Subject: New servo motor for our axis drives

Hello,

We make servo amplifiers and sell them, with motors, through dealers to machine-tool builders and retrofitters. We need our own AC brushless servo motor for a feed axis, 3,000 a year. Dealers stock it, so one version must bolt on anywhere.

It must give 7.4 N m at standstill, 22 N m peak and 1.9 kW at 3000 rpm. A belt may pull 640 N across the middle of the shaft end, with 150 N along the shaft either way, for 20,000 hours at full speed. With the power off it must hold a vertical slide with 12 N m. Cogging must stay under 0.2 N m, or it shows in finishing cuts.

The machine side is fixed: an IEC FF115 flange pattern (95 j6 pilot, four M8 on a 115 mm circle) and a 19 j6 x 40 shaft end with a 6 x 6 x 32 key. Behind the mounting face there is room for 325 mm of length, 130 mm of width and 185 mm of height. One fitter lifts it, so 13 kg at most. It works among coolant and chips at up to 40 °C, and needs IP65.

Our amplifier runs on 400 V three-phase and gives 6 A continuously and 18 A peak. It has a 24 V, 1 A output for holding, and inputs for a resolver (7 V, 8 kHz) and PTC thermistors. The signal cable ends in a ten-pin VG 95234 bayonet plug, shell 16. Power cable, 8 to 12 mm thick, is cut and connected on site by electricians.

We want to build it for 350 euros. We have a motor works with machining, grinding, presses, winding, ovens, painting and test benches, and regular suppliers of castings, forgings, extrusions, stampings, plastics, rubber, gears, electrical parts and standard parts.

Regards,
Product manager, axis drives

The designer's answer:

**What the axis asks**

At 3000 rpm, 1.9 kW is 1900 / 314 = 6 N m, so standstill and peak set the magnetic size. The belt sets the bearings. It pulls 20 mm in front of the flange. With bearing centres 34.5 and 236 mm behind the flange, the front one carries 640 x 256 / 201.5 = 813 N and the rear one 173 N. Coolant rules out an open machine, and 325 mm has to hold motor, brake and resolver.

**Torque without a fan**

I take a permanent-magnet rotor in an 80 mm core with a 60 mm bore. At standstill the pull on the bore is 7.4 / (2π x 0.03² x 0.08) = 16 kPa, which I expect a closed frame to cool by its own surface. An induction rotor makes heat of its own. At half that pull it needs 160 mm of core, and the motor grows from 295 to 375 mm. A fan with its cowl needs some 45 mm behind the rear cover, which makes 335 mm, and it draws in coolant mist.

The frame is 115 mm square. Only the corners near the flange are cut in to clear the M8 bolts; behind that the body has its full section, so the stator can be 102 mm across.

The rotor carries twelve bought arc magnets, 3 mm thick, in two rows of six under a 0.4 mm glass band. That leaves 0.6 mm of running clearance.

**Cogging against torque**

Eighteen slots and six poles cog every 20 degrees. The two magnet rows stand 10 degrees apart, so their main cogging waves cancel. The price is small: 10 degrees is 30 electrical, and cos 15° = 0.97 of the torque remains. One rotor lamination serves both rows, with the rear pack turned over.

**A winding for this amplifier**

Each phase has three coils of 50 turns in 0.9 mm wire. I estimate 1.35 N m per ampere when hot, so standstill takes 7.4 / 1.35 = 5.5 A and the peak 16.3 A, or about 17 A as the iron saturates. At 3000 rpm the back voltage is 1.35 x 314 / √3 = 245 V between lines, well under 400 V. Polyester laminate lines the slots and separates the phases. Each phase has a PTC bead in its rear coil end.

**Holding the stator in a hot frame**

The housing is shrunk over the stator with 0.18 mm of interference. Aluminium outgrows steel by 0.00116 mm a kelvin here, so at 115 °C 0.07 mm is left. With the smallest stator in the largest H7 bore only 0.005 mm remains. A 5 mm pin in a notch therefore backs up the fit; at peak torque it sees about 22,000 / 50 = 440 N.

**Which bearing is fixed**

The usual choice is to fix the front bearing. Here the brake sits at the rear and works with a 0.3 mm gap. Over 200 mm and 95 K the aluminium frame outgrows the shaft by 12e-6 x 200 x 95 = 0.23 mm, which would nearly double that gap. So the rear bearing, a 6303, is fixed. Its outer ring is clamped between a shoulder and the brake body, its inner ring between the brake hub and a circlip, and it takes thrust both ways. The front 6205 slides against a wave spring.

With a 14 kN rating the 6205 lasts (14,000 / 813)³ = 5,110 million turns, or 28,000 hours. The rear bearing takes 150 N of thrust, as much again allowed for the spring and, with the shaft upright, some 30 N of rotor weight. That equals 0.56 x 173 + 1.7 x 330 = 658 N. A 6203, rated 9.6 kN, would last only about 17,000 hours. The 6303, rated 13.5 kN, lasts (13,500 / 658)³ = 8,640 million turns, or about 48,000 hours. Its seat leaves a 2.7 mm shoulder in front of the resolver, so the motor needs no more length.

The shaft is C45. Belt pull bends it most at the front bearing: 640 x 54.5 = 35 N m, about 24 MPa at the 24.4 mm relief groove. At the 18.4 mm groove by the flange, bending and peak torque make 38 MPa; tripled for the notch, 113 MPa stays under half of C45's roughly 250 MPa in fatigue.

**Brake and resolver**

Both are bought, as 3,000 a year doesn't pay for designing either within 350 euros. The permanent-magnet brake holds 15 N m without current and releases on 0.75 A. Its armature fills most of the frame, so the winding's leads pass it in a tunnel in the rear shield. The guard between them is only 1.2 mm thick. The resolver sits last, behind a cover, where it can be turned to the winding's zero and clamped.

**Four long screws**

Front shield, housing, rear shield and sensor housing are stacked on spigots and pulled together by four M6 x 230 screws. Separate screws at each of the three joints would mean twelve screws and twelve tapped holes. The long screws go in from the rear, so the flange side stays clear. At 5 N m each pulls 5 / (0.2 x 0.006) = 4.2 kN. A hot frame can raise that to about 9.5 kN, or 470 MPa in the thread, against 640 MPa yield for class 8.8.

**Keeping coolant out**

A fluororubber lip seal sits in a screwed carrier, with a flinger seal in front to take the chips and splash. Each frame joint has an O-ring with 20% squeeze. The screws run outside these rings, so water can reach their passages but not the inside.

**Power and signal entries**

A power plug would be neater, but electricians cut these cables on site. So there is a terminal box with an M20 gland for 7 to 13 mm cable and a six-way block. The front screws of the block face the gland and are left to the installer. The signal receptacle sits beside the gland, and its screened cable passes the brake's end of the block, away from the phase leads. Box and lid bear metal to metal, which earths them and sets the squeeze of their sponge gaskets.

**How 3,000 a year shapes the pieces**

- **Shields:** gravity die-cast in A356. They have thick hubs that are bored for bearings and seals, where pressure die casting tends to leave pores, and the dies cost less.
- **Rear cover, box and lid:** thin enough to be pressure die-cast in A380.
- **Housing and sensor housing:** sawn from 6063 extrusions. The housing's hollow corners and the sensor housing's four holes pass the long screws without deep drilling.
- **Laminations:** 480,000 of each kind a year, so stamped.
- **Shaft:** turned, then ground between centres.

**Assembly and service**

1. The wound stator is impregnated and dropped into the heated housing.
2. The rotor is built up with front bearing, brake, rear bearing and rear shield.
3. The front shield goes on the housing, and the rotor is lowered in between centres while the leads are drawn through the tunnel. A guide bush keeps the magnets off the bore.
4. Sensor housing and long screws follow, then the spring, seal carrier and flinger.
5. The resolver is fitted and zeroed; box, wiring and covers close the motor.

A dealer can change the resolver from the rear, but must zero it again. The shaft seals come out from the front. The box is screwed to both rear shield and sensor housing, so it comes off before the frame is opened. Bearings are a job for the works.

**Check against the brief**

- **7.4 and 22 N m, 1.9 kW at 3000 rpm, within 6 and 18 A:** 5.5 and about 17 A by estimate, too close to call; the torque constant and winding heat have to be worked out, then torque and heating at 40 °C tested.
- **Belt pull and thrust for 20,000 h:** met by rating, 28,000 h for the front bearing and about 48,000 h for the rear one with the shaft upright. The spring's real thrust and grease life are to be tested.
- **Holding 12 N m:** not shown hot; 15 N m rated, but magnets weaken with heat. The maker must state the torque at 115 °C; below 12 N m it takes a stronger brake.
- **Cogging under 0.2 N m:** to be tested.
- **Flange and shaft end:** met; 95 j6 pilot, M8 slots on 115 mm, 19 j6 x 40 with 6 x 6 x 32 key.
- **One version to bolt on anywhere:** open; the flange fits in four turns, but the cables leave only forward. Please ask the dealers if that suits their machines; if not, the box must be made to turn.
- **Room:** met; 295 of 325 mm behind the face, to the edge of the box's lid, 115 of 130 wide, 167 of 185 high.
- **13 kg:** not shown, 11 to 12 kg by estimate; the pieces' masses have to be added up, then one motor weighed.
- **IP65:** to be tested.
- **400 V, 24 V output, resolver, PTC, plug and cable:** met; 245 V, 0.75 of 1 A, 7 V 8 kHz, three beads, ten pins, 7 to 13 mm gland.
- **350 euros:** not costed; suppliers' prices and works hours are needed first. Bought brake and resolver, extruded housings and gravity-cast shields serve it.

Two weak spots also stay open: the stator fit, to be tested hot at its loosest limits, and the thin tunnel guard. If trial machining breaks it, a 4 mm tunnel in place of 5, with its outer edge kept, leaves 2.2 mm.

design.py (build123d, millimetres) builds the pieces and their assembly, and ends with product, the parts list, where each made piece names the folder of its shop programs. Its other words: bodies: what moves as one, the first standing still; joins: how the copies of a body hold; joints: a tree, each at 0 in the pose drawn; loose: taken away before the rest moves; flexible: thin and springy; cables: drawn only; order: each copy with the way it comes from, and how far; show: about six seconds of the product at work; stands: false if it is held, hung or bolted down; mounted: what a wall, door or bench holds; in_place: wound, tied or threaded where it sits; carries: the load of its use; yearly: how many are made in a year; spec: the ratings, loads, sizes and flows of such a product; drives: what moves each axis; tools: tool points with their payload; tolerances: datums, sizes and fits that matter, by piece. Part 1 of 3:

FILE: design.py
import math

from build123d import *


# Six-pole brushless servo motor with holding brake and resolver: 7.4 N m, 3000 rpm, 400 V.
# Stations run along the shaft from the flange face, negative toward the rear.
# Pieces on the shaft's axis are built about their own z, with y up.

# Frame
FRAME = 115
AXIS_Z = FRAME / 2
CORNER_R = 12
HOUSING_FRONT, HOUSING_L = -56, 144
HOUSING_REAR = HOUSING_FRONT - HOUSING_L
REAR_SHIELD_L, SENSOR_HOUSING_L, COVER_T = 26, 58, 6
REAR_SHIELD_END = HOUSING_REAR - REAR_SHIELD_L
SENSOR_HOUSING_END = REAR_SHIELD_END - SENSOR_HOUSING_L
GROOVE_AT, GROOVE_W, GROOVE_DEPTH = (28, 38.5), 5.5, 3
LEAD_IN = 0.5
DRAFT_OUT, DRAFT_IN, CAST_R = 1, 2, 1.5

# Joints of the frame: spigots with O-rings, dowels and tie screws
FRONT_REGISTER, REGISTER = 100, 102
SPIGOT_L, SPIGOT_PLAY = 6, 0.06
CORD, CORD_GROOVE_W, CORD_GROOVE_DEPTH, CORD_AT = 2, 2.7, 1.6, 2.8
HOUSING_AS_EXTRUDED, SENSOR_AS_EXTRUDED = 98, 100
VOID_SQUARE, VOID_RING, VOID_TIP_R = 104, 109, 2.5
TIE_PITCH, TIE_L, TIE_SHANK, TIE_THREAD_L, TIE_TAP = 90, 230, 5.35, 16, 12
TIE_HEAD_D, TIE_HEAD_H, TIE_KEY, TIE_KEY_DEPTH, TIE_SINK_D, TIE_SINK, TIE_LEAD_IN_D = 12, 5, 5, 3, 13, 8, 8
DOWEL_AT, DOWEL_D, DOWEL_L, DOWEL_DEPTH = (21, -52.5), 4, 12, 7
REAR_DOWEL_AT = (-DOWEL_AT[0], DOWEL_AT[1])
DOWEL_PRESS, DOWEL_SLIP, DOWEL_PRESS_DEPTH = 3.98, 4.2, 8
COVER_SCREW_PITCH, COVER_SCREW_L, COVER_TAP = (100, 66), 16, 12
COVER_WALL, COVER_BORE, COVER_EDGE_R = 3, 93, 2
JACK_AT = ((33, 50), (-33, -50))  # two of the cover's own screws push it off its O-ring here

# Threads: pitch, clearance hole, countersink
PITCH = {3: 0.5, 4: 0.7, 6: 1}
CLEAR = {3: 3.4, 4: 4.5, 6: 6.6}
SINK = {3: 6.8, 4: 9}

# Flange IEC 60072 FF115: pilot 95 j6, four slots for M8 on a 115 circle
FLANGE_T, FLANGE_CORNER = 9.5, 10
PILOT_D, PILOT_H, PILOT_LIMITS = 95, 3, (-0.009, 0.013)
BOLT_CIRCLE, BOLT_SLOT = 115, 9
BOLT_SEAT_AT, BOLT_SEAT_D, BOLT_SEAT_H = -8.5, 17, 4
RECESS_D, RECESS_FLOOR = 87, -8.5
NECK_FLAT, NECK_END = 20, -30.5
RAMP_END, RAMP_R = -38.5, 38
STEP_CORNER, STEP_END, SCALLOP = 16.5, -46, 1.5
# Inside of the front shield
FRONT_ROOM_D, FRONT_HUB_END = 93, -44
POCKET_R, POCKET_FLOOR, POCKET_COUNT, RIB_T = (33, 43), -21, 8, 4

# Seal carrier, screwed in with a pin spanner
CARRIER_D, CARRIER_T = 70, 5
PIN_HOLE_CIRCLE, PIN_HOLE_D, PIN_HOLE_DEPTH, CARRIER_TURN = 56, 3.5, 2.5, 15
CARRIER_THREAD, CARRIER_PITCH, CARRIER_THREAD_L, CARRIER_RELIEF = 56, 1.5, 10, 3
CARRIER_L, CARRIER_LIP, CARRIER_NOSE_D = 16, 2, 51.6
THIN_CORD, THIN_GROOVE_W, THIN_GROOVE_DEPTH = 1.5, 2, 1.15
SEAL = (24, 40, 7)  # DIN 3760
FLINGER_D, FLINGER_H, FLINGER_BORE = 44, 4, SEAL[0] - 0.08

# Bearings (bore, outside, width) and their preload
FRONT_BEARING, FRONT_RACE_D = (25, 52, 15), 33.6
REAR_BEARING, REAR_RACE_D = (17, 47, 14), 26.5
SPRING_GAP, SPRING_D, SPRING_T, SPRING_WAVES, SPRING_SQUEEZE = 2.5, (43.4, 51), 0.6, 4, 1.1
SPRING_AT = RECESS_FLOOR - CARRIER_L - SPRING_GAP
FRONT_BEARING_AT = SPRING_AT - FRONT_BEARING[2]
OUTER_SHIM, INNER_SHIM, SHIM_T = (37, 47), (17, 24), 0.3  # DIN 988, chosen at assembly to take up the fixed bearing's end play

# Stator: 18 round-bottomed slots, stacked to length and shrunk into the housing
LAMINATIONS, LAMINATION_T = 160, 0.5
CORE_L = LAMINATIONS * LAMINATION_T
CORE_FRONT = -86
CORE_REAR, CORE_MID = CORE_FRONT - CORE_L, CORE_FRONT - CORE_L / 2
SHRINK_FIT = 0.18  # aluminium on steel loses 0.00116 a kelvin, so 0.07 is left with the frame at 115 C
STATOR_D, STATOR_BORE = REGISTER + SHRINK_FIT, 60
STATOR_LIMITS = (-0.03, 0.07)  # in an H7 seat; the blank grows as its die wears
SLOTS, TOOTH_W, SLOT_MOUTH = 18, 5.6, 2.5
SLOT_ANGLE = 360 / SLOTS
SLOT_TIP, SLOT_TOP, SLOT_FLOOR, SLOT_R = 31, 32, 43.5, 3.8
WELD_GROOVES, WELD_GROOVE_R = 6, 2
PACKET = 14  # laminations; each packet is turned one weld groove further
# A notch behind every third tooth makes six keyways through the stack; one runs on a pin at the mouth of the housing's seat
STATOR_PIN_D, STATOR_PIN_L, STATOR_PIN_PRESS, NOTCH_W, NOTCH_FLOOR = 5, 8, 4.98, 5.1, 48.3
STATOR_PIN_AT, STATOR_PIN_TIP = CORE_REAR + 4, NOTCH_FLOOR + 0.2

# Insulation: each slot has a U-shaped liner, and a U-shaped wedge that laps inside it
PAPER_T, LINER_OVER, WEDGE_T, WEDGE_LAP, WEDGE_R = 0.3, 3, 0.5, 3.5, 0.5
SLEEVE_T, SLEEVE_ARC = 0.2, 43  # phase tape round the bundles of V and W, wherever another phase passes
BARRIER_BORE, TONGUE_OVER = 60.4, 2.5

# Winding: three coils of 50 turns a phase
# Their ends lie in three tiers of 60 mm2, which the wire fills to 63%, and keep 3 from the frame
POLES = 6
COIL_SPAN = 360 / POLES
LEG_R, LEG_GAP, LEG_LEAN, BUNDLE_R = (31.5, 38.5), 3, 3.8, 1  # out of its liner a leg fans out and leans inward
CROSSING_GAP = 2 * SLEEVE_T
COIL_END_R = {"V": (LEG_R[1] + CROSSING_GAP, 47), "W": (LEG_R[1] + CROSSING_GAP, 47), "U": (LEG_R[0], 43)}
COIL_END_H = {"V": 8.6, "W": 7.6, "U": 5.4}
TIER = {"V": LINER_OVER + 0.3}
TIER["W"] = TIER["V"] + COIL_END_H["V"] + 2 * SLEEVE_T + PAPER_T
TIER["U"] = TIER["W"] + COIL_END_H["W"] + SLEEVE_T + PAPER_T
TIER_TOP = {phase: TIER[phase] + COIL_END_H[phase] for phase in TIER}
BARRIER_R = COIL_END_R["V"][1] + SLEEVE_T
COIL_TAPE_T, COIL_TAPE_GAP = 0.4, (30, 125)
# A phase starts on the leg half a span past its first coil's middle, and ends one span further on:
# U, W and V start in the slots at 60, 100 and 140 degrees, 120 electrical degrees apart, and end at 120, 160 and 200
PHASE_TURN = {"U": 30, "V": 110, "W": 70}
LINE_END = {phase: turn + COIL_SPAN / 2 for phase, turn in PHASE_TURN.items()}
STAR_END = {phase: turn + COIL_SPAN for phase, turn in LINE_END.items()}
THERMISTOR_D, THERMISTOR_L, BEAD_R, BEAD_SUNK = 3, 8, 41, 0.5

# Rotor: two bonded packs with six magnets each
# The poles stand a quarter of a slot off the keyway, and the rear pack is turned over: the rows are half a slot apart against cogging
ROTOR_D, ROTOR_BORE, ROTOR_PRESS, SKEW = 52, 28, 0.03, SLOT_ANGLE / 4
ROTOR_BORE_LIMITS = (-0.055, 0.01)  # on an h6 seat; the bore shrinks as its punch wears
ROTOR_HOLE_CIRCLE, ROTOR_HOLE_D, MAGNET_RIB_H, MAGNET_PLAY = 40, 7, 0.8, 0.05
CORE_KEY_L, CORE_PILOT_L = 70, 6  # a pack finds the key on the pilot, before the seat grips it
MAGNET_T, MAGNET_L, MAGNET_ARC, GLUE_LINE, BAND_T = 3, 39.5, 50, 0.05, 0.4
BAND_D = ROTOR_D + 2 * MAGNET_T
BALANCE_T, BALANCE_BORE = 4, ROTOR_BORE + ROTOR_PRESS + 0.03
CORE_KEY_AT = CORE_REAR + CORE_KEY_L / 2

# Permanent-magnet brake, clamping the fixed bearing
BRAKE_D, BRAKE_L, BRAKE_BODY_L, BRAKE_GAP, ARMATURE_T = 82, 33, 22.2, 0.3, 5.5
BRAKE_BORE, BRAKE_PRESS, BRAKE_CIRCLE, BRAKE_TAP, BRAKE_SCREW_L = 18, 0.03, 73, 10, 12
BRAKE_SEAT = -229
BRAKE_KEY_L, BRAKE_KEY_AT = 20, -209
REAR_BEARING_AT = BRAKE_SEAT - REAR_BEARING[2]
CIRCLIP_GROOVE, CIRCLIP_T, CIRCLIP_GROOVE_W = 16.2, 1, 1.1  # DIN 471
CIRCLIP_AT = REAR_BEARING_AT - SHIM_T - CIRCLIP_T

# Resolver, size 21, and its clamps
RESOLVER_D, RESOLVER_L, RESOLVER_BORE, RESOLVER_GAP_D = 52, 26, 12, 33
RESOLVER_AT, RESOLVER_SEAT_L, RESOLVER_PROUD, RESOLVER_NECK_D = -247, 16, 0.3, 47
CLAMP_CIRCLE, CLAMP_TURN, CLAMP_W, CLAMP_T, CLAMP_TOE, CLAMP_TAP = 63, 30, 10, 3, 7.5, 8
CLAMPS, CLAMP_SCREW_L, CLAMP_LUG_W, CLAMP_HEEL_D = 3, 10, 9, 68
CLAMP_FACE = RESOLVER_AT - RESOLVER_SEAT_L - RESOLVER_PROUD

# Keyed signal plugs (width, height, length) and their sockets
RESOLVER_PLUG, THERMISTOR_PLUG, PLUG_DEPTH, PLUG_PLAY, SOCKET_WALL, SOCKET_BACK = (6.5, 4.5, 10), (5, 3, 10), 6, 0.1, 1, 3
PLUG_KEY, PLUG_BARB, BARB_W, BARB_L = (1.2, 0.5), 0.4, 2, 1.5
RESOLVER_SOCKET_AT, THERMISTOR_SOCKET_AT = CLAMP_FACE - 5, (-28, -10)

# Inside of the rear shield
REAR_ROOM_D, BRAKE_PILOT_L, REAR_BACK, REAR_BACK_D = 93, 2, -235.5, 96
BOSS_D, SHOULDER_D, SPOT_D, SPOT_DEPTH = 60, 34, 8, 0.5
# A tunnel in a cast guard leads the winding's leads past the brake's turning armature
GUARD_AT, GUARD_FLAT, GUARD_BORE = -198.5, 40.2, 83.6
TUNNEL_R, TUNNEL_W, TUNNEL_TURN, TUNNEL_ARC = 45.5, 5, 90, 30

# Shaft end IEC 60072, 19 j6 x 40, with key DIN 6885 A 6 x 6 x 32 and end hole DIN 332 M6
SHAFT_D, SHAFT_L, SHAFT_LIMITS = 19, 40, (-0.004, 0.009)
KEY_W, KEY_L, KEYWAY_DEPTH, END_TAP = 6, 32, 3.5, 16
KEYWAY_W = KEY_W - 0.03  # P9
HUB_KEYWAY_W, HUB_KEYWAY_DEPTH = KEY_W + 0.03, 2.8
KEY_TURN = -32
COLLAR_D, SPACER_D, BEARING_PRESS = 32, 25, 0.01
BEARING_SEAT_LIMITS = (-0.008, 0.001)  # on both seats as drawn: 25 k5, and 17 within k6
TAIL_THREAD, TAIL_PITCH, TAIL_END, TAIL_RELIEF = 10, 1, -285.5, (8.4, 2)
RELIEF_W, RELIEF_DEPTH, END_CENTRE_D, TAIL_CENTRE_D = 2, 0.3, 8, 4.25
KEYWAYS = [(SHAFT_D, SHAFT_L / 2, KEY_L), (ROTOR_BORE, CORE_KEY_AT, CORE_KEY_L), (BRAKE_BORE, BRAKE_KEY_AT, BRAKE_KEY_L)]
# Steps of the shaft from its front end: diameter, and the station where it ends
SHAFT_STEPS = [
    (SHAFT_D, 0),
    (SEAL[0], SPRING_AT + 2),
    (FRONT_BEARING[0] + BEARING_PRESS, FRONT_BEARING_AT),
    (COLLAR_D, CORE_FRONT + BALANCE_T),
    (ROTOR_BORE + ROTOR_PRESS, CORE_REAR + CORE_PILOT_L),
    (ROTOR_BORE - 0.03, CORE_REAR - BALANCE_T - 2),
    (SPACER_D, BRAKE_SEAT + BRAKE_L),
    (BRAKE_BORE + BRAKE_PRESS, BRAKE_SEAT + 2),
    (REAR_BEARING[0] + BEARING_PRESS, RESOLVER_AT),
    (RESOLVER_BORE - 0.02, RESOLVER_AT - RESOLVER_L + 2),
    (TAIL_THREAD, TAIL_END),
]

# Shipping cap
CAP_L, CAP_WALL, CAP_FLANGE_D, CAP_DRAFT, CAP_GRIP = 45.5, 1.3, 30, 0.5, 0.2
RIDGE_L, RIDGE_W, RIDGE_TOP = 42, 9.4, 14.8

# Terminal box
BOX_AT, BOX_W, BOX_H, BOX_CORNER = -241.5, 96, 46, 6.5
PLINTH, PLINTH_R, PLINTH_H = (80, 84), 6, 3
RIM_W, RIM_T = 105, 3
PAD_FACE, PAD_W, PAD_STOCK = 54.5, 92, 0.3
LID_W, LID_T, LID_EDGE_R, LID_SCREW_PITCH = 107, 4.7, 1.5, 94
LID_BOSS_D, LID_BOSS_L, LID_TAP, LID_SCREW_L = 8.5, 17, 8, 10
# The box's feet and the lid's land bear on metal, and leave a set gap for the sponge gaskets
SPONGE_T, SPONGE_GAP, FOOT_D, FOOT_HOLE_D, LID_GASKET_W, LID_CHANNEL_W = 2, 1.35, 9, 9.5, 4.5, 5.1
LID_GASKET_R, LID_CHANNEL_R = 16, 16.8  # their outer corners keep clear of the lid's screw holes
BOX_Z = FRAME + SPONGE_GAP
LID_Z = BOX_Z + BOX_H
# Inside of the box and the lid
# Lip and gasket are square and centred, so the lid fits every way round; the gasket is wide enough to seal where the pad is cored back
ROOM, ROOM_R, ROOM_DRAFT, PAD_CORED, FLOOR_T = 90, 10, 1.5, 2.5, 5.5
SCREW_RIB_X, SCREW_RIB_D, SCREW_RIB_TOP = 48, 5.5, 40
LIP_PLAY, LIP_T, LIP_H, LID_RECESS = 0.4, 2.2, 2.5, 2.2
BOX_SCREW_PITCH, BOX_SCREW_L, BOX_TAP = (58, 64), 16, 11
LEAD_SLOT_AT, LEAD_SLOT = -213.5, (48, 12)
SIGNAL_HOLE_AT, BUSH_HOLE_D, SIGNAL_HOLE_D, SIGNAL_HOLE_DEPTH = (-14, -31), 12, 14, 25
BLOCK_X, BLOCK_SCREW_PITCH, POST_D, POST_TOP, POST_TAP = 4, 72, 10, 14, 8
BLOCK, BLOCK_EAR_T, WAYS, WAY_PITCH, TERMINAL_Z = (22, 62, 14), 4, 6, 10, 8
EARTH_AT, LUG_T, WASHER_T = (-36, 19), 0.8, 0.5
BLOCK_SCREW_L, EARTH_SCREW_L = 10, 8

# Entries, from the middle of the box's underside
ENTRY_Z = 23.5
RECEPTACLE_Y, RECEPTACLE_FLANGE, RECEPTACLE_PITCH = -27.5, 32.5, 24.6  # VG 95234, shell 16
RECEPTACLE_T, RECEPTACLE_L, RECEPTACLE_D, RECEPTACLE_BORE = 3.5, 22, 27.4, 21
RECEPTACLE_HOLE, RECEPTACLE_BACK, RECEPTACLE_SCREW_L, RECEPTACLE_TAP = 23, 14, 8, 5
RUBBER_T, RUBBER_GAP = 1, 0.8  # gaskets under the three fittings
GLAND_Y, ADAPTER_AF, ADAPTER_T, ADAPTER_TURN = 23.5, 35, 5, 22
GLAND_AF, GLAND_HEX_T, GLAND_NECK, GLAND_NUT_L, GLAND_TURN = 27, 4.4, 5, 18, 12
ENTRY_THREAD, GLAND_THREAD, GLAND_NUT_THREAD, ENTRY_PITCH, ENTRY_L = 32, 20, 23, 1.5, 8  # EN 60423


def tan(degrees):
    return math.tan(math.radians(degrees))


def polar(radius, degrees):
    return radius * math.cos(math.radians(degrees)), radius * math.sin(math.radians(degrees))


def grid(dx, dy):
    return [(sx * dx / 2, sy * dy / 2) for sx, sy in ((1, 1), (-1, 1), (-1, -1), (1, -1))]


def circle_of(diameter, count, start):
    return [polar(diameter / 2, start + k * 360 / count) for k in range(count)]


def across_corner(cut):
    """From the axis to a flat that cuts so much off each side of the frame's corner."""
    return (FRAME - cut) / math.sqrt(2)


def half_section(points):
    """Half section of a round piece, from (diameter, z)."""
    with BuildSketch(Plane.XZ) as sketch:
        with BuildLine():
            Polyline([(d / 2, z) for d, z in points], close=True)
        make_face()
    return sketch.sketch


def ring_section(bore, outside, z0, z1):
    return half_section([(bore, z0), (outside, z0), (outside, z1), (bore, z1)])


def drill_depth(size, thread_l):
    return thread_l + 3 * PITCH[size]


def blind_hole(d, depth, size=None, thread_l=0):
    """A drilled hole down from z = 0, with its point; tapped to a size over thread_l."""
    mouth = [(size, 0), (size, -thread_l), (d, -thread_l)] if size else [(d, 0)]
    with BuildPart(mode=Mode.PRIVATE) as hole:
        revolve(half_section([(0, 0), *mouth, (d, -depth), (0, -depth - d / 2 / tan(70))]), Axis.Z)
    return hole.part


def tapped_hole(size, thread_l):
    return blind_hole(size - PITCH[size], drill_depth(size, thread_l), size, thread_l)


def spigot_outline(register, face, way):
    """(diameter, z) from the joint face along a spigot with its O-ring groove to its end."""
    d, root = register - SPIGOT_PLAY, register - 2 * CORD_GROOVE_DEPTH
    near, far = CORD_AT - CORD_GROOVE_W / 2, CORD_AT + CORD_GROOVE_W / 2
    steps = [(d, 0), (d, near), (root, near), (root, far), (d, far), (d, SPIGOT_L - LEAD_IN), (d - 2 * LEAD_IN, SPIGOT_L)]
    return [(dia, face + way * z) for dia, z in steps]


def spigot_section(register, face, way):
    return half_section([(0, face), *spigot_outline(register, face, way), (0, face + way * SPIGOT_L)])


# ---------------------------------------------------------------- frame

def corner_scallops(step):
    """The floor of each corner step is hollow, from one side of the frame to the next."""
    radius = (STEP_CORNER ** 2 / 2 + SCALLOP ** 2) / (2 * SCALLOP)
    back = STEP_END - (radius - SCALLOP) * tan(DRAFT_IN)
    with BuildPart() as cutter:
        revolve(rounded_polygon([(0, NECK_END, 0), (radius, NECK_END, 0), (radius, STEP_END + SCALLOP * tan(DRAFT_IN), CAST_R), (0, back, 0)]).rotate(Axis.X, 90), Axis.Z)
    with BuildPart() as scallops:
        with PolarLocations(step - SCALLOP + radius, 4, 45):
            add(cutter.part)
    return scallops.part


def front_shield_outside(stock=0):
    """Flange plate, octagonal neck and rear plate, with stock on both joint faces."""
    tip, neck, step = across_corner(FLANGE_CORNER), across_corner((FRAME - NECK_FLAT) / 2), across_corner(STEP_CORNER)
    with BuildPart() as shield:
        with BuildSketch(Plane.XY.offset(stock)):
            Rectangle(FRAME, FRAME)
        extrude(amount=RAMP_END - stock)
        with BuildSketch(Plane.XY.offset(RAMP_END)):
            RectangleRounded(FRAME, FRAME, CORNER_R)
        extrude(amount=HOUSING_FRONT - RAMP_END - stock)
        with BuildSketch(Plane.XY.offset(RAMP_END)):
            Rectangle(FRAME, FRAME)
        extrude(amount=STEP_END - RAMP_END + 1)
        clear = FRAME
        for corner in range(45, 360, 90):  # room for the mounting bolts
            with BuildSketch(Plane.XZ.rotated((0, 0, corner))) as relief:
                with BuildLine():
                    Polyline((step, RAMP_END), (step, STEP_END), (clear, STEP_END - (clear - step) * tan(DRAFT_IN)), (clear, PILOT_H),
                             (tip, PILOT_H), (tip, -FLANGE_T), (neck, -FLANGE_T - (tip - neck) * tan(DRAFT_IN)), (neck, NECK_END))
                    RadiusArc((neck, NECK_END), (step, RAMP_END), -RAMP_R)
                make_face()
                fillet([v for v in relief.vertices() if v.X < neck + 1 or v.X < step + 1 and v.Y < RAMP_END - 1], CAST_R)
            extrude(amount=FRAME / 2, both=True, mode=Mode.SUBTRACT)
        add(corner_scallops(step), mode=Mode.SUBTRACT)
    return shield.part


def front_shield_room(stock=0):
    """The cored room behind the bearing hub, and the pockets between its ribs."""
    mouth = HOUSING_FRONT - SPIGOT_L
    with BuildPart() as room:
        with BuildSketch(Plane.XY.offset(mouth - stock)):
            Circle(FRONT_ROOM_D / 2 + stock * tan(DRAFT_IN))
        extrude(amount=FRONT_HUB_END - mouth + stock, taper=DRAFT_IN)
        with BuildSketch(Plane.XY.offset(FRONT_HUB_END)) as pockets:
            Circle(POCKET_R[1])
            Circle(POCKET_R[0], mode=Mode.SUBTRACT)
            with PolarLocations(POCKET_R[1], POCKET_COUNT, 180 / POCKET_COUNT):
                Rectangle(POCKET_R[1], RIB_T, mode=Mode.SUBTRACT)
            fillet(pockets.vertices(), 3)
        extrude(amount=POCKET_FLOOR - FRONT_HUB_END, taper=DRAFT_IN)
        fillet(room.edges().group_by(Axis.Z)[-1], 2)
    return room.part


def front_shield_bore():
    """(diameter, z) of the recess, the carrier's seat and thread, and the bearing's seat."""
    seat = RECESS_FLOOR - CARRIER_T
    run_out = seat - CARRIER_THREAD_L - 1
    bore = FRONT_BEARING[1]
    return [(RECESS_D + 2 * LEAD_IN, PILOT_H), (RECESS_D, PILOT_H - LEAD_IN), (RECESS_D, RECESS_FLOOR),
            (CARRIER_D + 2 * LEAD_IN, RECESS_FLOOR), (CARRIER_D, RECESS_FLOOR - 2 * LEAD_IN), (CARRIER_D, seat),
            (CARRIER_THREAD, seat), (CARRIER_THREAD, run_out + CARRIER_RELIEF), (CARRIER_THREAD + LEAD_IN, run_out + CARRIER_RELIEF),
            (CARRIER_THREAD + LEAD_IN, run_out), (bore, run_out), (bore, FRONT_HUB_END + LEAD_IN), (bore + 2 * LEAD_IN, FRONT_HUB_END)]


def make_front_shield():
    with BuildPart() as shield:
        add(front_shield_outside())
        revolve(half_section([(0, 0), (PILOT_D, 0), (PILOT_D, PILOT_H - LEAD_IN), (PILOT_D - 2 * LEAD_IN, PILOT_H), (0, PILOT_H)]), Axis.Z)
        revolve(spigot_section(FRONT_REGISTER, HOUSING_FRONT, -1), Axis.Z)
        add(front_shield_room(), mode=Mode.SUBTRACT)
        revolve(half_section([(0, PILOT_H), *front_shield_bore(), (0, FRONT_HUB_END)]), Axis.Z, mode=Mode.SUBTRACT)
        with BuildSketch():  # open slots for the mounting bolts
            with PolarLocations(BOLT_CIRCLE / 2 + FLANGE_CORNER, 4, 45):
                SlotCenterToCenter(2 * FLANGE_CORNER, BOLT_SLOT)
        extrude(amount=-FLANGE_T - 2, mode=Mode.SUBTRACT)
        with BuildSketch(Plane.XY.offset(BOLT_SEAT_AT)):  # flat seats for their heads
            with PolarLocations(BOLT_CIRCLE / 2 + FLANGE_CORNER, 4, 45):
                SlotCenterToCenter(2 * FLANGE_CORNER, BOLT_SEAT_D)
        extrude(amount=-BOLT_SEAT_H, mode=Mode.SUBTRACT)
        with Locations(*[Location((x, y, HOUSING_FRONT), (180, 0, 0)) for x, y in grid(TIE_PITCH, TIE_PITCH)]):
            add(tapped_hole(6, TIE_TAP), mode=Mode.SUBTRACT)
            CounterSinkHole(6 / 2, TIE_LEAD_IN_D / 2, depth=2, counter_sink_angle=90)
        with Locations(Location((*DOWEL_AT, HOUSING_FRONT), (180, 0, 0))):
            add(blind_hole(DOWEL_PRESS, DOWEL_PRESS_DEPTH), mode=Mode.SUBTRACT)
    return shield.part


def tube_profile(bore, grooved):
    """The extruded section of the housing, or of the smooth sensor housing."""
    with BuildSketch() as voids:  # the housing's corners are hollow
        RectangleRounded(VOID_SQUARE, VOID_SQUARE, CORNER_R - (FRAME - VOID_SQUARE) / 2)
        Circle(VOID_RING / 2, mode=Mode.SUBTRACT)
        fillet([v for v in voids.vertices() if math.hypot(v.X, v.Y) < VOID_RING / 2 + 1], VOID_TIP_R)
    with BuildSketch() as profile:
        RectangleRounded(FRAME, FRAME, CORNER_R)
        if grooved:
            with PolarLocations(FRAME / 2, 4):
                with Locations(*[(0, side * at) for at in GROOVE_AT for side in (1, -1)]):
                    RectangleRounded(2 * GROOVE_DEPTH, GROOVE_W, 0.8, mode=Mode.SUBTRACT)
            add(voids.sketch, mode=Mode.SUBTRACT)
        else:
            with Locations(*grid(TIE_PITCH, TIE_PITCH)):
                Circle(CLEAR[6] / 2, mode=Mode.SUBTRACT)
        Circle(bore / 2, mode=Mode.SUBTRACT)
    return profile.sketch


def housing_bore():
    """(diameter, z) from the rear end: the stator's seat, its shoulder and the front register."""
    shoulder = CORE_FRONT - HOUSING_REAR
    return [(REGISTER + 2 * LEAD_IN, 0), (REGISTER, 2 * LEAD_IN), (REGISTER, shoulder), (FRONT_REGISTER, shoulder),
            (FRONT_REGISTER, HOUSING_L - 2 * LEAD_IN), (FRONT_REGISTER + 2 * LEAD_IN, HOUSING_L)]


def make_housing():
    with BuildPart() as housing:
        extrude(tube_profile(HOUSING_AS_EXTRUDED, True), amount=HOUSING_L)
        revolve(half_section([(0, 0), *housing_bore(), (0, HOUSING_L)]), Axis.Z, mode=Mode.SUBTRACT)
        with Locations(Location((*DOWEL_AT, 0), (180, 0, 0)), (*DOWEL_AT, HOUSING_L)):
            add(blind_hole(DOWEL_SLIP, DOWEL_DEPTH), mode=Mode.SUBTRACT)
        with Locations(Location((0, -FRAME / 2, STATOR_PIN_AT - HOUSING_REAR), (90, 0, 0))):  # for the stator's pin
            Hole(STATOR_PIN_PRESS / 2, depth=STATOR_PIN_L)
    return housing.part


def rear_shield_boss(stock=0):
    """The back wall, and the resolver's boss with its three lugs."""
    back, end = REAR_BACK - HOUSING_REAR, CLAMP_FACE - HOUSING_REAR
    with BuildPart() as boss:
        with BuildSketch(Plane.XY.offset(back)):
            Circle(REAR_BACK_D / 2)
        extrude(amount=-REAR_SHIELD_L - back)
        grow = (end - back) * tan(DRAFT_OUT)
        with BuildSketch(Plane.XY.offset(back)) as plan:
            Circle(BOSS_D / 2 - grow)
            with PolarLocations(CLAMP_CIRCLE / 2 - 2, CLAMPS, CLAMP_TURN):
                SlotCenterToCenter(4, CLAMP_LUG_W - 2 * grow)
            fillet([v for v in plan.vertices() if abs(math.hypot(v.X, v.Y) - BOSS_D / 2 + grow) < 0.01 and abs(v.Y) > 0.01], CAST_R + 0.1)
        extrude(amount=end - back - stock, taper=DRAFT_OUT)
        fillet(boss.faces().filter_by(Plane.XY).sort_by(Axis.Z)[1].inner_wires()[0].edges(), CAST_R)
    return boss.part


def rear_shield_room(stock=0):
    """The cored room round the brake, less the guard for the leads."""
    floor, guard = BRAKE_SEAT + BRAKE_PILOT_L - HOUSING_REAR, GUARD_AT - HOUSING_REAR
    foot = GUARD_FLAT + (floor - guard) * tan(DRAFT_IN)
    section = rounded_polygon([(GUARD_FLAT, guard, 1), (foot, floor + 1, 0), (foot - 2, floor - 1, 0), (FRAME / 2, floor - 1, 0), (FRAME / 2, guard, 0)])
    with BuildPart() as room:
        with BuildSketch(Plane.XY.offset(SPIGOT_L + stock)):
            Circle(REAR_ROOM_D / 2 + stock * tan(DRAFT_IN))
        extrude(amount=floor - SPIGOT_L - stock, taper=DRAFT_IN)
        fillet(room.edges().group_by(Axis.Z)[0], 2)
        with BuildSketch(Plane.XZ.rotated((0, 0, TUNNEL_TURN))):
            add(section)
        extrude(amount=FRAME / 2, both=True, mode=Mode.SUBTRACT)
    return room.part


def bearing_bore():
    """(diameter, z) in the rear shield: the guard, the brake's pilot, the fixed bearing's seat and its shoulder."""
    seat, bore, pilot = BRAKE_SEAT - HOUSING_REAR, REAR_BEARING[1], BRAKE_D + SPIGOT_PLAY
    edge, shoulder = seat + BRAKE_PILOT_L - LEAD_IN, seat - REAR_BEARING[2] - SHIM_T
    return [(GUARD_BORE, SPIGOT_L), (GUARD_BORE, edge + (GUARD_BORE - pilot) / 2), (pilot, edge), (pilot, seat), (bore + 2 * LEAD_IN, seat),
            (bore, seat - LEAD_IN), (bore, shoulder), (SHOULDER_D, shoulder), (SHOULDER_D, RESOLVER_AT - HOUSING_REAR)]


def resolver_bore():
    """(diameter, z) in the rear shield, from the rear: a relief that leaves each clamp a heel, and the resolver's seat."""
    floor, bore = RESOLVER_AT - HOUSING_REAR, RESOLVER_D + SPIGOT_PLAY
    return [(CLAMP_HEEL_D, CLAMP_FACE - HOUSING_REAR), (CLAMP_HEEL_D, floor - RESOLVER_SEAT_L), (bore + 2 * LEAD_IN, floor - RESOLVER_SEAT_L),
            (bore, floor - RESOLVER_SEAT_L + LEAD_IN), (bore, floor), (RESOLVER_NECK_D, floor), (RESOLVER_NECK_D, floor + 1), (SHOULDER_D, floor + 1)]


def box_screws(row):
    """(station, y) of the box's front (1) or rear (-1) screws."""
    return [(BOX_AT + row * BOX_SCREW_PITCH[0] / 2, side * BOX_SCREW_PITCH[1] / 2) for side in (1, -1)]


def on_top(y, z):
    """On the frame's top face, in the coordinates of a piece on the axis."""
    return Location((y, FRAME / 2, z), (-90, 0, 0))


def make_rear_shield():
    back, end = REAR_BACK - HOUSING_REAR, RESOLVER_AT - RESOLVER_SEAT_L - HOUSING_REAR
    with BuildPart() as shield:
        with BuildSketch():
            RectangleRounded(FRAME, FRAME, CORNER_R)
        extrude(amount=-REAR_SHIELD_L)
        # All that follows lies inside the motor
        revolve(spigot_section(REGISTER, 0, 1), Axis.Z)
        revolve(spigot_section(REGISTER, -REAR_SHIELD_L, -1), Axis.Z)
        add(rear_shield_boss())
        add(rear_shield_room(), mode=Mode.SUBTRACT)
        for bore in (bearing_bore(), resolver_bore()):
            revolve(half_section([(0, bore[0][1]), *bore, (0, bore[-1][1])]), Axis.Z, mode=Mode.SUBTRACT)
        with Locations(*[Location((x, y, -REAR_SHIELD_L), (180, 0, 0)) for x, y in grid(TIE_PITCH, TIE_PITCH)]):
            CounterSinkHole(CLEAR[6] / 2, TIE_LEAD_IN_D / 2, counter_sink_angle=90)
        with Locations(*[Location((x, y, back), (180, 0, 0)) for x, y in circle_of(BRAKE_CIRCLE, 4, 45)]):
            Cylinder(SPOT_D / 2, 2 * SPOT_DEPTH, mode=Mode.SUBTRACT)
            Hole(CLEAR[4] / 2, depth=BRAKE_SEAT - REAR_BACK + 1)
        with Locations(*[Location((x, y, end), (180, 0, 0)) for x, y in circle_of(CLAMP_CIRCLE, CLAMPS, CLAMP_TURN)]):
            add(tapped_hole(3, CLAMP_TAP), mode=Mode.SUBTRACT)
        with Locations(DOWEL_AT, Location((*REAR_DOWEL_AT, -REAR_SHIELD_L), (180, 0, 0))):
            add(blind_hole(DOWEL_PRESS, DOWEL_PRESS_DEPTH), mode=Mode.SUBTRACT)
        with Locations(*[on_top(y, at - HOUSING_REAR) for at, y in box_screws(1)]):
            add(tapped_hole(4, BOX_TAP), mode=Mode.SUBTRACT)
        with BuildSketch(Plane(on_top(0, LEAD_SLOT_AT - HOUSING_REAR))):
            SlotOverall(*LEAD_SLOT)
        extrude(amount=-FRAME / 4, mode=Mode.SUBTRACT)
        with BuildSketch(Plane.XY.offset(LEAD_SLOT_AT - HOUSING_REAR)):
            with BuildLine(mode=Mode.PRIVATE):
                middle = CenterArc((0, 0), TUNNEL_R, TUNNEL_TURN - TUNNEL_ARC / 2, TUNNEL_ARC)
            SlotArc(middle, TUNNEL_W)
        extrude(amount=REAR_SHIELD_L, mode=Mode.SUBTRACT)
    return shield.part


def sensor_housing_bore():
    return [(REGISTER + 2 * LEAD_IN, 0), (REGISTER, 2 * LEAD_IN), (REGISTER, SENSOR_HOUSING_L - 2 * LEAD_IN), (REGISTER + 2 * LEAD_IN, SENSOR_HOUSING_L)]


def make_sensor_housing():
    with BuildPart() as housing:
        extrude(tube_profile(SENSOR_AS_EXTRUDED, False), amount=SENSOR_HOUSING_L)
        revolve(half_section([(0, 0), *sensor_housing_bore(), (0, SENSOR_HOUSING_L)]), Axis.Z, mode=Mode.SUBTRACT)
        with BuildSketch():  # for the tie screws' heads
            with Locations(*grid(TIE_PITCH, TIE_PITCH)):
                Circle(TIE_SINK_D / 2)
        extrude(amount=TIE_SINK, mode=Mode.SUBTRACT)
        with Locations(*[Location((x, y, 0), (180, 0, 0)) for x, y in grid(*COVER_SCREW_PITCH)]):
            add(tapped_hole(4, COVER_TAP), mode=Mode.SUBTRACT)
        with Locations((*REAR_DOWEL_AT, SENSOR_HOUSING_L)):
            add(blind_hole(DOWEL_SLIP, DOWEL_DEPTH), mode=Mode.SUBTRACT)
        with Locations(*[on_top(y, at - SENSOR_HOUSING_END) for at, y in box_screws(-1)]):
            add(tapped_hole(4, BOX_TAP), mode=Mode.SUBTRACT)
        with Locations(on_top(SIGNAL_HOLE_AT[1], BOX_AT + SIGNAL_HOLE_AT[0] - SENSOR_HOUSING_END)):
            CounterSinkHole(SIGNAL_HOLE_D / 2, SIGNAL_HOLE_D / 2 + LEAD_IN, depth=SIGNAL_HOLE_DEPTH, counter_sink_angle=90)
    return housing.part


def rear_cover_plate():
    with BuildPart() as plate:
        with BuildSketch():
            RectangleRounded(FRAME, FRAME, CORNER_R)
        extrude(amount=-COVER_T, taper=DRAFT_IN)
        fillet(plate.edges().group_by(Axis.Z)[0], COVER_EDGE_R)
    return plate.part


def rear_cover_room(stock=0):
    """Room for the shaft's tail."""
    with BuildPart() as room:
        with BuildSketch(Plane.XY.offset(SPIGOT_L + stock)):
            Circle(COVER_BORE / 2 + stock * tan(2 * DRAFT_IN))
        extrude(amount=COVER_WALL - COVER_T - SPIGOT_L - stock, taper=2 * DRAFT_IN)
        fillet(room.edges().group_by(Axis.Z)[0], 2)
    return room.part


def make_rear_cover():
    with BuildPart() as cover:
        add(rear_cover_plate())
        revolve(spigot_section(REGISTER, 0, 1), Axis.Z)
        add(rear_cover_room(), mode=Mode.SUBTRACT)
        with Locations(*[Location((x, y, -COVER_T), (180, 0, 0)) for x, y in grid(*COVER_SCREW_PITCH)]):
            CounterSinkHole(CLEAR[4] / 2, SINK[4] / 2, counter_sink_angle=90)
        with Locations(*JACK_AT):  # M4, outside the O-ring
            Hole(4 / 2)
    return cover.part


def carrier_outline():
    """(diameter, z) from the carrier's face: flange with O-ring groove, thread and nose."""
    d, root = CARRIER_D - 0.1, CARRIER_D - 2 * THIN_GROOVE_DEPTH
    near, far = -(CARRIER_T - THIN_GROOVE_W) / 2, -(CARRIER_T + THIN_GROOVE_W) / 2
    neck, end = CARRIER_THREAD - 2.3, -CARRIER_T - CARRIER_THREAD_L
    return [(d - LEAD_IN, 0), (d, -LEAD_IN / 2), (d, near), (root, near), (root, far), (d, far), (d, LEAD_IN - CARRIER_T), (d - 2 * LEAD_IN, -CARRIER_T),
            (neck, -CARRIER_T), (neck, -CARRIER_T - CARRIER_RELIEF), (CARRIER_THREAD, -CARRIER_T - CARRIER_RELIEF),
            (CARRIER_THREAD, end + 1), (CARRIER_THREAD - 2, end), (CARRIER_NOSE_D, end), (CARRIER_NOSE_D, -CARRIER_L)]


def carrier_bore():
    """(diameter, z) from the rear: the lip seal's seat and the hole round the shaft."""
    return [(SEAL[1] + 2 * LEAD_IN, -CARRIER_L), (SEAL[1], 3 * LEAD_IN - CARRIER_L), (SEAL[1], -CARRIER_LIP), (SEAL[0] + 2, -CARRIER_LIP), (SEAL[0] + 2, 0)]


def make_seal_carrier():
    with BuildPart() as carrier:
        revolve(half_section(carrier_outline() + carrier_bore()), Axis.Z)
        with PolarLocations(PIN_HOLE_CIRCLE / 2, 2):
            add(blind_hole(PIN_HOLE_D, PIN_HOLE_DEPTH), mode=Mode.SUBTRACT)
    return carrier.part


def tie_screw_head():
    """(diameter, z) from the bearing face up."""
    return [(TIE_HEAD_D, 0), (TIE_HEAD_D, TIE_HEAD_H - LEAD_IN), (TIE_HEAD_D - 2 * LEAD_IN, TIE_HEAD_H), (0, TIE_HEAD_H)]


def make_tie_screw():  # a thin shank with a rolled M6 thread
    run_out = TIE_THREAD_L - TIE_L
    with BuildPart() as screw:
        revolve(half_section([(0, -TIE_L), (6, -TIE_L), (6, run_out), (TIE_SHANK, run_out), (TIE_SHANK, 0), *tie_screw_head()]), Axis.Z)
        with BuildSketch(Plane.XY.offset(TIE_HEAD_H)):
            RegularPolygon(TIE_KEY / 2, 6, major_radius=False)
        extrude(amount=-TIE_KEY_DEPTH, mode=Mode.SUBTRACT)
    return screw.part


# ---------------------------------------------------------------- stator

def slot_side(x, inset=0):
    """Half the slot's width at x from the axis, between parallel teeth."""
    return x * tan(SLOT_ANGLE / 2) - (TOOTH_W / 2 + inset) / math.cos(math.radians(SLOT_ANGLE / 2))


def slot_outline():
    """(x, y, corner radius) of the slot on the x axis."""
    half = [(STATOR_BORE / 2 - 2, SLOT_MOUTH / 2, 0), (SLOT_TIP, SLOT_MOUTH / 2, 0.3), (SLOT_TOP - 0.2, slot_side(SLOT_TOP - 0.2), 0.3), (SLOT_FLOOR, slot_side(SLOT_FLOOR), SLOT_R)]
    return [(x, -y, r) for x, y, r in half] + half[::-1]


def rounded_polygon(points):
    """A face through (x, y, corner radius)."""
    with BuildSketch() as sketch:
        with BuildLine():
            Polyline([p[:2] for p in points], close=True)
        make_face()
        for x, y, radius in points:
            if radius:
                fillet(sketch.vertices().sort_by_distance((x, y, 0))[0], radius)
    return sketch.sketch


def mirrored(half):
    """The face whose upper half runs through (x, y, corner radius)."""
    return rounded_polygon([(x, -y, r) for x, y, r in half] + half[::-1])


def slot_filling(inset, top=SLOT_TOP):
    """The slot from its top to its floor, less a lining."""
    floor = SLOT_FLOOR - inset
    return mirrored([(top, slot_side(top, inset), 0), (floor, slot_side(floor, inset), SLOT_R - inset)])


def wedge_filling(inset, end):
    """The room between the liner's edges, less a lining."""
    top = SLOT_TOP + inset
    return mirrored([(top, slot_side(top, PAPER_T + inset), WEDGE_R + WEDGE_T - inset), (end, slot_side(end, PAPER_T + inset), 0)])


def notch_outline():
    """(x, y, corner radius) of the notch for the stator's pin."""
    half = [(NOTCH_W / 2, -NOTCH_FLOOR, 0.5), (NOTCH_W / 2, -REGISTER / 2 - 1, 0)]
    return half + [(-x, y, r) for x, y, r in half[::-1]]


def make_stator_lamination():
    slot, notch = rounded_polygon(slot_outline()), rounded_polygon(notch_outline())
    with BuildPart() as lamination:
        with BuildSketch():
            Circle(STATOR_D / 2)
            Circle(STATOR_BORE / 2, mode=Mode.SUBTRACT)
            with PolarLocations(0, SLOTS):
                add(slot, mode=Mode.SUBTRACT)
            with PolarLocations(STATOR_D / 2, WELD_GROOVES, SLOT_ANGLE / 2):
                Circle(WELD_GROOVE_R, mode=Mode.SUBTRACT)
            with PolarLocations(0, WELD_GROOVES):
                add(notch, mode=Mode.SUBTRACT)
        extrude(amount=LAMINATION_T)
    return lamination.part


def channel(outside, inside):
    with BuildPart() as folded:
        extrude(outside, amount=CORE_L / 2 + LINER_OVER, both=True)
        extrude(inside, amount=CORE_L / 2 + LINER_OVER, both=True, mode=Mode.SUBTRACT)
    return folded.part


def make_slot_liner():
    return channel(slot_filling(0), slot_filling(PAPER_T, SLOT_TIP))


def make_slot_wedge():
    return channel(wedge_filling(0, SLOT_TOP + WEDGE_LAP), wedge_filling(WEDGE_T, SLOT_FLOOR))


def slot_copper():
    """What liner and wedge leave to the wires."""
    lap = SLOT_TOP + WEDGE_LAP + 0.2
    inside_wedge, behind_it = wedge_filling(WEDGE_T, lap), slot_filling(PAPER_T, lap)
    with BuildSketch() as copper:
        add(inside_wedge)
        add(behind_it)
    return copper.sketch


def fan(over, inner, outer, radius=0):
    """The plan of one slot's pitch, with its sides so far past the middles of the teeth."""
    side = [(x, x * tan(SLOT_ANGLE / 2) + over / math.cos(math.radians(SLOT_ANGLE / 2)), 0) for x in (inner - 5, outer + 5)]
    sector = mirrored(side)
    with BuildSketch() as plan:
        Circle(outer)
        Circle(inner, mode=Mode.SUBTRACT)
        add(sector, mode=Mode.INTERSECT)
        if radius:
            fillet(plan.vertices().sort_by(Axis.X)[:2], radius)
    return plan.sketch


def leaning_back(z, gap=0):
    """The radius of a leg's back at z from the core, or of what keeps a gap from it."""
    run = SLOT_FLOOR - LEG_R[1]
    return SLOT_FLOOR + (gap * math.hypot(run, LEG_LEAN) - (z - LINER_OVER) * run) / LEG_LEAN


def bundle_section(phase):
    """The section of a phase's coil end, (radius, z from the core); that of V fills the room behind the leaning legs."""
    (inner, outer), low, top = COIL_END_R[phase], TIER[phase], TIER_TOP[phase]
    foot = leaning_back(low, CROSSING_GAP)
    knee = low + (foot - inner) * LEG_LEAN / (SLOT_FLOOR - LEG_R[1])
    underside = [(inner, knee), (foot, low)] if foot > inner else [(inner, low)]
    return rounded_polygon([(*corner, BUNDLE_R) for corner in (*underside, (outer, low), (outer, top), (inner, top))])


def leg_section(phase):
    """A leg, from its liner up and out into its tier, (radius, z from the core)."""
    outer, low, top = COIL_END_R[phase][1], TIER[phase], TIER_TOP[phase]
    back = [(LEG_R[1], LINER_OVER + LEG_LEAN, 0), (LEG_R[1], low, 0)] if low > LINER_OVER + LEG_LEAN else [(SLOT_FLOOR + 1, low, 0)]
    return rounded_polygon([(LEG_R[0], LINER_OVER, 0), (SLOT_FLOOR, LINER_OVER, 0), *back, (outer, low, BUNDLE_R), (outer, top, BUNDLE_R), (LEG_R[0], top, BUNDLE_R)])


def swept(section, arc, middle=0):
    """A (radius, z) section, swept about z through an arc."""
    with BuildPart() as ring:
        revolve(section.rotate(Axis.X, 90).rotate(Axis.Z, middle - arc / 2), Axis.Z, arc)
    return ring.part


def coil_end(phase):
    """Two legs, and the bundle that runs from one to the other, a pole further on."""
    plan = fan(-LEG_GAP / 2, SLOT_TIP - 1, FRAME / 2)
    with BuildPart() as leg:
        add(swept(leg_section(phase), 2 * SLOT_ANGLE))
        extrude(plan, amount=TIER_TOP[phase] + 1, dir=(0, 0, 1), mode=Mode.INTERSECT)
    with BuildPart() as end:
        add(swept(bundle_section(phase), COIL_SPAN))
        with PolarLocations(0, 2, -COIL_SPAN / 2, 2 * COIL_SPAN):
            add(leg.part)
    return end.part


def bead_place(phase):
    """Each phase has its thermistor in the rear coil ends, across the top of the leg that its lead leaves."""
    return Rot(0, 0, COIL_SPAN / 2) * Location((BEAD_R, 0, BEAD_SUNK - THERMISTOR_D / 2 - TIER_TOP[phase] - CORE_L / 2), (90, 0, 0))


def phase_winding(phase):
    """Three coils in series, all wound the same way from one wire."""
    bar, end, bead = slot_copper(), coil_end(phase), make_thermistor()
    with BuildPart() as coil:
        for side in (1, -1):
            extrude(bar.rotate(Axis.Z, side * COIL_SPAN / 2), amount=CORE_L / 2 + LINER_OVER, both=True)
        with Locations((0, 0, CORE_L / 2), Location((0, 0, -CORE_L / 2), (180, 0, 0))):
            add(end)
    with BuildPart() as winding:
        with PolarLocations(0, POLES // 2):
            add(coil.part)
        with BuildSketch(Plane.XZ.rotated((0, 0, 2 * COIL_SPAN))):  # the wire from coil to coil, in its sleeve
            with Locations((sum(COIL_END_R[phase]) / 2, -CORE_L / 2 - TIER_TOP[phase] + COIL_END_H["U"] / 2)):
                Circle(0.9)
        revolve(axis=Axis.Z, revolution_arc=4 * COIL_SPAN)
        with Locations(bead_place(phase)):
            add(bead, mode=Mode.SUBTRACT)
    return winding.part


def make_winding_u():
    return phase_winding("U")


def make_winding_v():
    return phase_winding("V")


def make_winding_w():
    return phase_winding("W")


def phase_tape(phase):
    """A closed wrap round one coil end, from leg to leg."""
    bundle = bundle_section(phase)
    with BuildSketch() as wrap:
        add(bundle)
        offset(amount=SLEEVE_T)
        add(bundle, mode=Mode.SUBTRACT)
    return swept(wrap.sketch, SLEEVE_ARC)


def make_phase_tape_v():
    return phase_tape("V")


def make_phase_tape_w():
    return phase_tape("W")


def barrier_plan():
    """A ring over one tier, with a tongue that overhangs each bare leg; open from the phase's line end to its star end, for the leads."""
    tongue, start = fan(TONGUE_OVER - LEG_GAP / 2, BARRIER_BORE / 2, BARRIER_R - 2, 1.5), (COIL_SPAN - SLOT_ANGLE) / 2 + 1
    end = start + COIL_SPAN - 5
    with BuildSketch() as plan:
        Circle(BARRIER_R)
        Circle(COIL_END_R["V"][0] - SLEEVE_T, mode=Mode.SUBTRACT)
        Polygon((0, 0), polar(FRAME, start), polar(FRAME, end), align=None, mode=Mode.SUBTRACT)
        with PolarLocations(0, POLES - 1, 1.5 * COIL_SPAN, 360 - COIL_SPAN):
            add(tongue)
    return plan.sketch


def make_phase_barrier():
    with BuildPart() as barrier:
        extrude(barrier_plan(), amount=PAPER_T)
    return barrier.part


def make_coil_tape():
    """It binds the three tiers together; the top tier's step is open where the leads leave."""
    d, top_d, t = 2 * BARRIER_R, 2 * COIL_END_R["U"][1], COIL_TAPE_T
    step = [(top_d, TIER["U"]), (d + 2 * t, TIER["U"]), (d + 2 * t, TIER["U"] + t), (top_d + 2 * t, TIER["U"] + t), (top_d + 2 * t, TIER_TOP["U"]), (top_d, TIER_TOP["U"])]
    with BuildPart() as tape:
        revolve(ring_section(d, d + 2 * t, TIER["V"], TIER["U"]), Axis.Z)
        revolve(half_section(step).rotate(Axis.Z, COIL_TAPE_GAP[1]), Axis.Z, 360 - COIL_TAPE_GAP[1] + COIL_TAPE_GAP[0])
    return tape.part


def make_thermistor():
    with BuildPart() as bead:
        Cylinder(THERMISTOR_D / 2, THERMISTOR_L)
        fillet(bead.edges().filter_by(GeomType.CIRCLE), 0.8)
    return bead.part


# ---------------------------------------------------------------- rotor

def shaft_lead_in(d):
    return 0.8 if d in (SHAFT_D, TAIL_THREAD) else 0.3 if d < SHAFT_D or round(d) == ROTOR_BORE else LEAD_IN


def shaft_relief(d):
    """Diameter and width of the groove between a step and its shoulder."""
    return TAIL_RELIEF if d == TAIL_THREAD else (round(d) - 2 * RELIEF_DEPTH, RELIEF_W)

def shaft_outline():
    """(diameter, z) from the front end: a lead-in on each step, a relief at each shoulder that locates."""
    collar = [d for d, _ in SHAFT_STEPS].index(COLLAR_D)
    points, start = [], SHAFT_L
    for k, (d, end) in enumerate(SHAFT_STEPS):
        lead, (neck, width) = shaft_lead_in(d), shaft_relief(d)
        if k < collar:
            points += [(d - 2 * lead, start), (d, start - lead), (d, end + width), (neck, end + width), (neck, end)]
        elif k == collar:
            points += [(d - 2 * lead, start), (d, start - lead), (d, end + lead), (d - 2 * lead, end)]
        else:
            points += [(neck, start), (neck, start - width), (d, start - width), (d, end + lead), (d - 2 * lead, end)]
        start = end
    return points


def make_shaft():
    with BuildPart() as shaft:
        revolve(half_section([(0, SHAFT_L), *shaft_outline(), (0, TAIL_END)]), Axis.Z)
        revolve(ring_section(CIRCLIP_GROOVE, COLLAR_D, CIRCLIP_AT, CIRCLIP_AT + CIRCLIP_GROOVE_W), Axis.Z, mode=Mode.SUBTRACT)
        with Locations((0, 0, SHAFT_L)):
            add(tapped_hole(6, END_TAP), mode=Mode.SUBTRACT)
        for z, d, way in ((SHAFT_L, END_CENTRE_D, -1), (TAIL_END, TAIL_CENTRE_D, 1)):  # centres, 60 degrees
            revolve(half_section([(0, z), (d, z), (0, z + way * d / 2 * tan(60))]), Axis.Z, mode=Mode.SUBTRACT)
        for d, z, length in KEYWAYS:
            with BuildSketch(Plane((0, d / 2 - KEYWAY_DEPTH, z), x_dir=(0, 0, 1), z_dir=(0, 1, 0))):
                SlotOverall(length, KEYWAY_W)
            extrude(amount=KEY_W, mode=Mode.SUBTRACT)
    return shaft.part


def rotor_bore():
    with BuildSketch() as bore:
        Circle(ROTOR_BORE / 2)
        with Locations((0, ROTOR_BORE / 2)):
            RectangleRounded(HUB_KEYWAY_W, 2 * HUB_KEYWAY_DEPTH, 0.3)
    return bore.sketch


def rotor_rim():
    """The seat of the magnets, with a rib between each two."""
    half = (COIL_SPAN - MAGNET_ARC) / 2
    rib = mirrored([(x, x * tan(half) - MAGNET_PLAY, r) for x, r in ((ROTOR_D / 2 - 2, 0), (ROTOR_D / 2 + MAGNET_RIB_H, 0.3))])
    with BuildSketch() as rim:
        Circle(ROTOR_D / 2)
        with PolarLocations(0, POLES, SKEW + COIL_SPAN / 2):
            add(rib)
    return rim.sketch


def make_rotor_lamination():
    rim, bore = rotor_rim(), rotor_bore()
    with BuildPart() as lamination:
        with BuildSketch():
            add(rim)
            add(bore, mode=Mode.SUBTRACT)
            with PolarLocations(ROTOR_HOLE_CIRCLE / 2, POLES):
                Circle(ROTOR_HOLE_D / 2, mode=Mode.SUBTRACT)
        extrude(amount=LAMINATION_T / 2, both=True)
    return lamination.part


def make_balance_ring():
    with BuildPart() as ring:
        revolve(ring_section(BALANCE_BORE, BAND_D, 0, BALANCE_T), Axis.Z)
        chamfer(ring.edges().filter_by(GeomType.CIRCLE), LEAD_IN)
    return ring.part


def make_magnet():
    with BuildPart() as magnet:
        revolve(ring_section(ROTOR_D + 2 * GLUE_LINE, BAND_D, -MAGNET_L / 2, MAGNET_L / 2).rotate(Axis.Z, -MAGNET_ARC / 2), Axis.Z, MAGNET_ARC)
    return magnet.part


def make_rotor_band():
    with BuildPart() as band:
        revolve(ring_section(BAND_D, BAND_D + 2 * BAND_T, -2, CORE_L + 2), Axis.Z)
    return band.part


def make_shaft_cap():
    bore = SHAFT_D - CAP_GRIP + 2 * (SHAFT_L - 1) * tan(CAP_DRAFT)  # it narrows until it grips the shaft's end
    with BuildPart() as cap:
        add(cap_body(bore + 2 * CAP_WALL, 0))
        add(cap_body(bore, CAP_WALL), mode=Mode.SUBTRACT)
    return cap.part


def cap_body(d, inset):
    """The cap's sleeve with the ridge over the key: its outside with the flange, or its inside."""
    with BuildPart() as ridge:
        with BuildSketch():
            with Locations((0, (RIDGE_TOP - inset) / 2)):
                RectangleRounded(RIDGE_W - 2 * inset, RIDGE_TOP - inset, 2.2 - inset)
        extrude(amount=RIDGE_L - inset, taper=CAP_DRAFT)
        fillet(ridge.edges().group_by(Axis.Z)[-1], 1.7 - inset)
    with BuildPart() as body:
        with BuildSketch():
            Circle(d / 2)
        extrude(amount=CAP_L - inset, taper=CAP_DRAFT)
        fillet(body.edges().group_by(Axis.Z)[-1], 2 - inset)
        if not inset:
            with BuildSketch():
                Circle(CAP_FLANGE_D / 2)
            extrude(amount=CAP_WALL, taper=DRAFT_IN)
            fillet(body.faces().filter_by(Plane.XY).sort_by(Axis.Z)[1].inner_wires()[0].edges(), 0.5)
        add(ridge.part)
    return body.part


# ---------------------------------------------------------------- terminal box

def on_pad(y, z, out=0):
    """On the box's front pad, in the box's coordinates."""
    return Location((PAD_FACE + out, y, z)) * Plane.YZ.location


def terminal_box_outside(stock=0):
    """Rim, walls with cut corners, lid bosses, front pad, plinth and feet, with stock on the faces that are milled."""
    rim = BOX_H - RIM_T
    with BuildPart() as box:
        with BuildSketch(Plane.XY.offset(rim)):
            RectangleRounded(RIM_W, RIM_W, (RIM_W - LID_SCREW_PITCH) / 2)
        extrude(amount=RIM_T + stock, taper=DRAFT_IN)
        with BuildSketch(Plane.XY.offset(rim)) as walls:
            Rectangle(BOX_W, BOX_W)
            chamfer(walls.vertices(), BOX_CORNER)
            fillet(walls.vertices(), 3)
        extrude(amount=PLINTH_H - rim, taper=DRAFT_OUT)
        reach = PAD_FACE + PAD_STOCK + (rim - PLINTH_H) * tan(DRAFT_OUT)
        with BuildSketch(Plane.XY.offset(rim)):
            with Locations((reach / 2, 0)):
                RectangleRounded(reach, PAD_W, 2)
        extrude(amount=PLINTH_H - rim, taper=DRAFT_OUT)
        with BuildSketch(Plane.XY.offset(rim)):
            with PolarLocations(LID_SCREW_PITCH / math.sqrt(2) - 3, 4, 45):
                SlotCenterToCenter(6, LID_BOSS_D)
        extrude(amount=RIM_T - LID_BOSS_L, taper=DRAFT_IN)
        with BuildSketch(Plane.XY.offset(PLINTH_H)):
            RectangleRounded(*PLINTH, PLINTH_R)
        extrude(amount=-PLINTH_H, taper=DRAFT_IN)
        fillet(box.faces().filter_by(Plane.XY).sort_by(Axis.Z)[1].inner_wires()[0].edges(), 0.8)
        under_rim = box.edges().filter_by_position(Axis.Z, rim - 0.01, rim + 0.01).filter_by(GeomType.LINE)
        fillet(under_rim.sort_by(lambda edge: edge.center().length)[:3], 0.8)
        with BuildSketch():
            with Locations(*grid(*BOX_SCREW_PITCH)):
                Circle(FOOT_D / 2)
        extrude(amount=-SPONGE_GAP - stock, taper=DRAFT_IN)
    return box.part


def block_posts():
    return [(BLOCK_X, side * BLOCK_SCREW_PITCH / 2) for side in (1, -1)]


def terminal_box_room(stock=0):
    """The room in the box, less the posts for the terminal block and the earth screw, and a rib."""
    grow = stock * tan(ROOM_DRAFT)
    with BuildPart() as room:
        with BuildSketch(Plane.XY.offset(BOX_H + stock)):
            with Locations((PAD_CORED / 2, 0)):
                RectangleRounded(ROOM + PAD_CORED + 2 * grow, ROOM + 2 * grow, ROOM_R + grow)
        extrude(amount=FLOOR_T - BOX_H - stock, taper=ROOM_DRAFT)
        fillet(room.edges().group_by(Axis.Z)[0], 1.5)
        with BuildSketch(Plane.XY.offset(FLOOR_T)):
            with Locations(EARTH_AT, *block_posts()):
                Circle(POST_D / 2)
        extrude(amount=POST_TOP - FLOOR_T, taper=2 * DRAFT_IN, mode=Mode.SUBTRACT)
        fillet([edge for wire in room.faces().sort_by(Axis.Z)[0].inner_wires() for edge in wire.edges()], 0.8)
        with BuildSketch(Plane.XY.offset(FLOOR_T)):  # it keeps the receptacle's screw holes blind
            with Locations((SCREW_RIB_X, RECEPTACLE_Y + RECEPTACLE_PITCH / 2)):
                Circle(SCREW_RIB_D / 2)
        extrude(amount=SCREW_RIB_TOP - FLOOR_T, taper=DRAFT_OUT, mode=Mode.SUBTRACT)
    return room.part


def floor_openings(screw_d, signal_d):
    """The ways for the leads and the four screws, in the box's floor and its gasket."""
    with BuildSketch() as openings:
        with Locations((LEAD_SLOT_AT - BOX_AT, 0)):
            SlotOverall(*LEAD_SLOT, rotation=90)
        with Locations(SIGNAL_HOLE_AT):
            Circle(signal_d / 2)
        with Locations(*grid(*BOX_SCREW_PITCH)):
            Circle(screw_d / 2)
    return openings.sketch
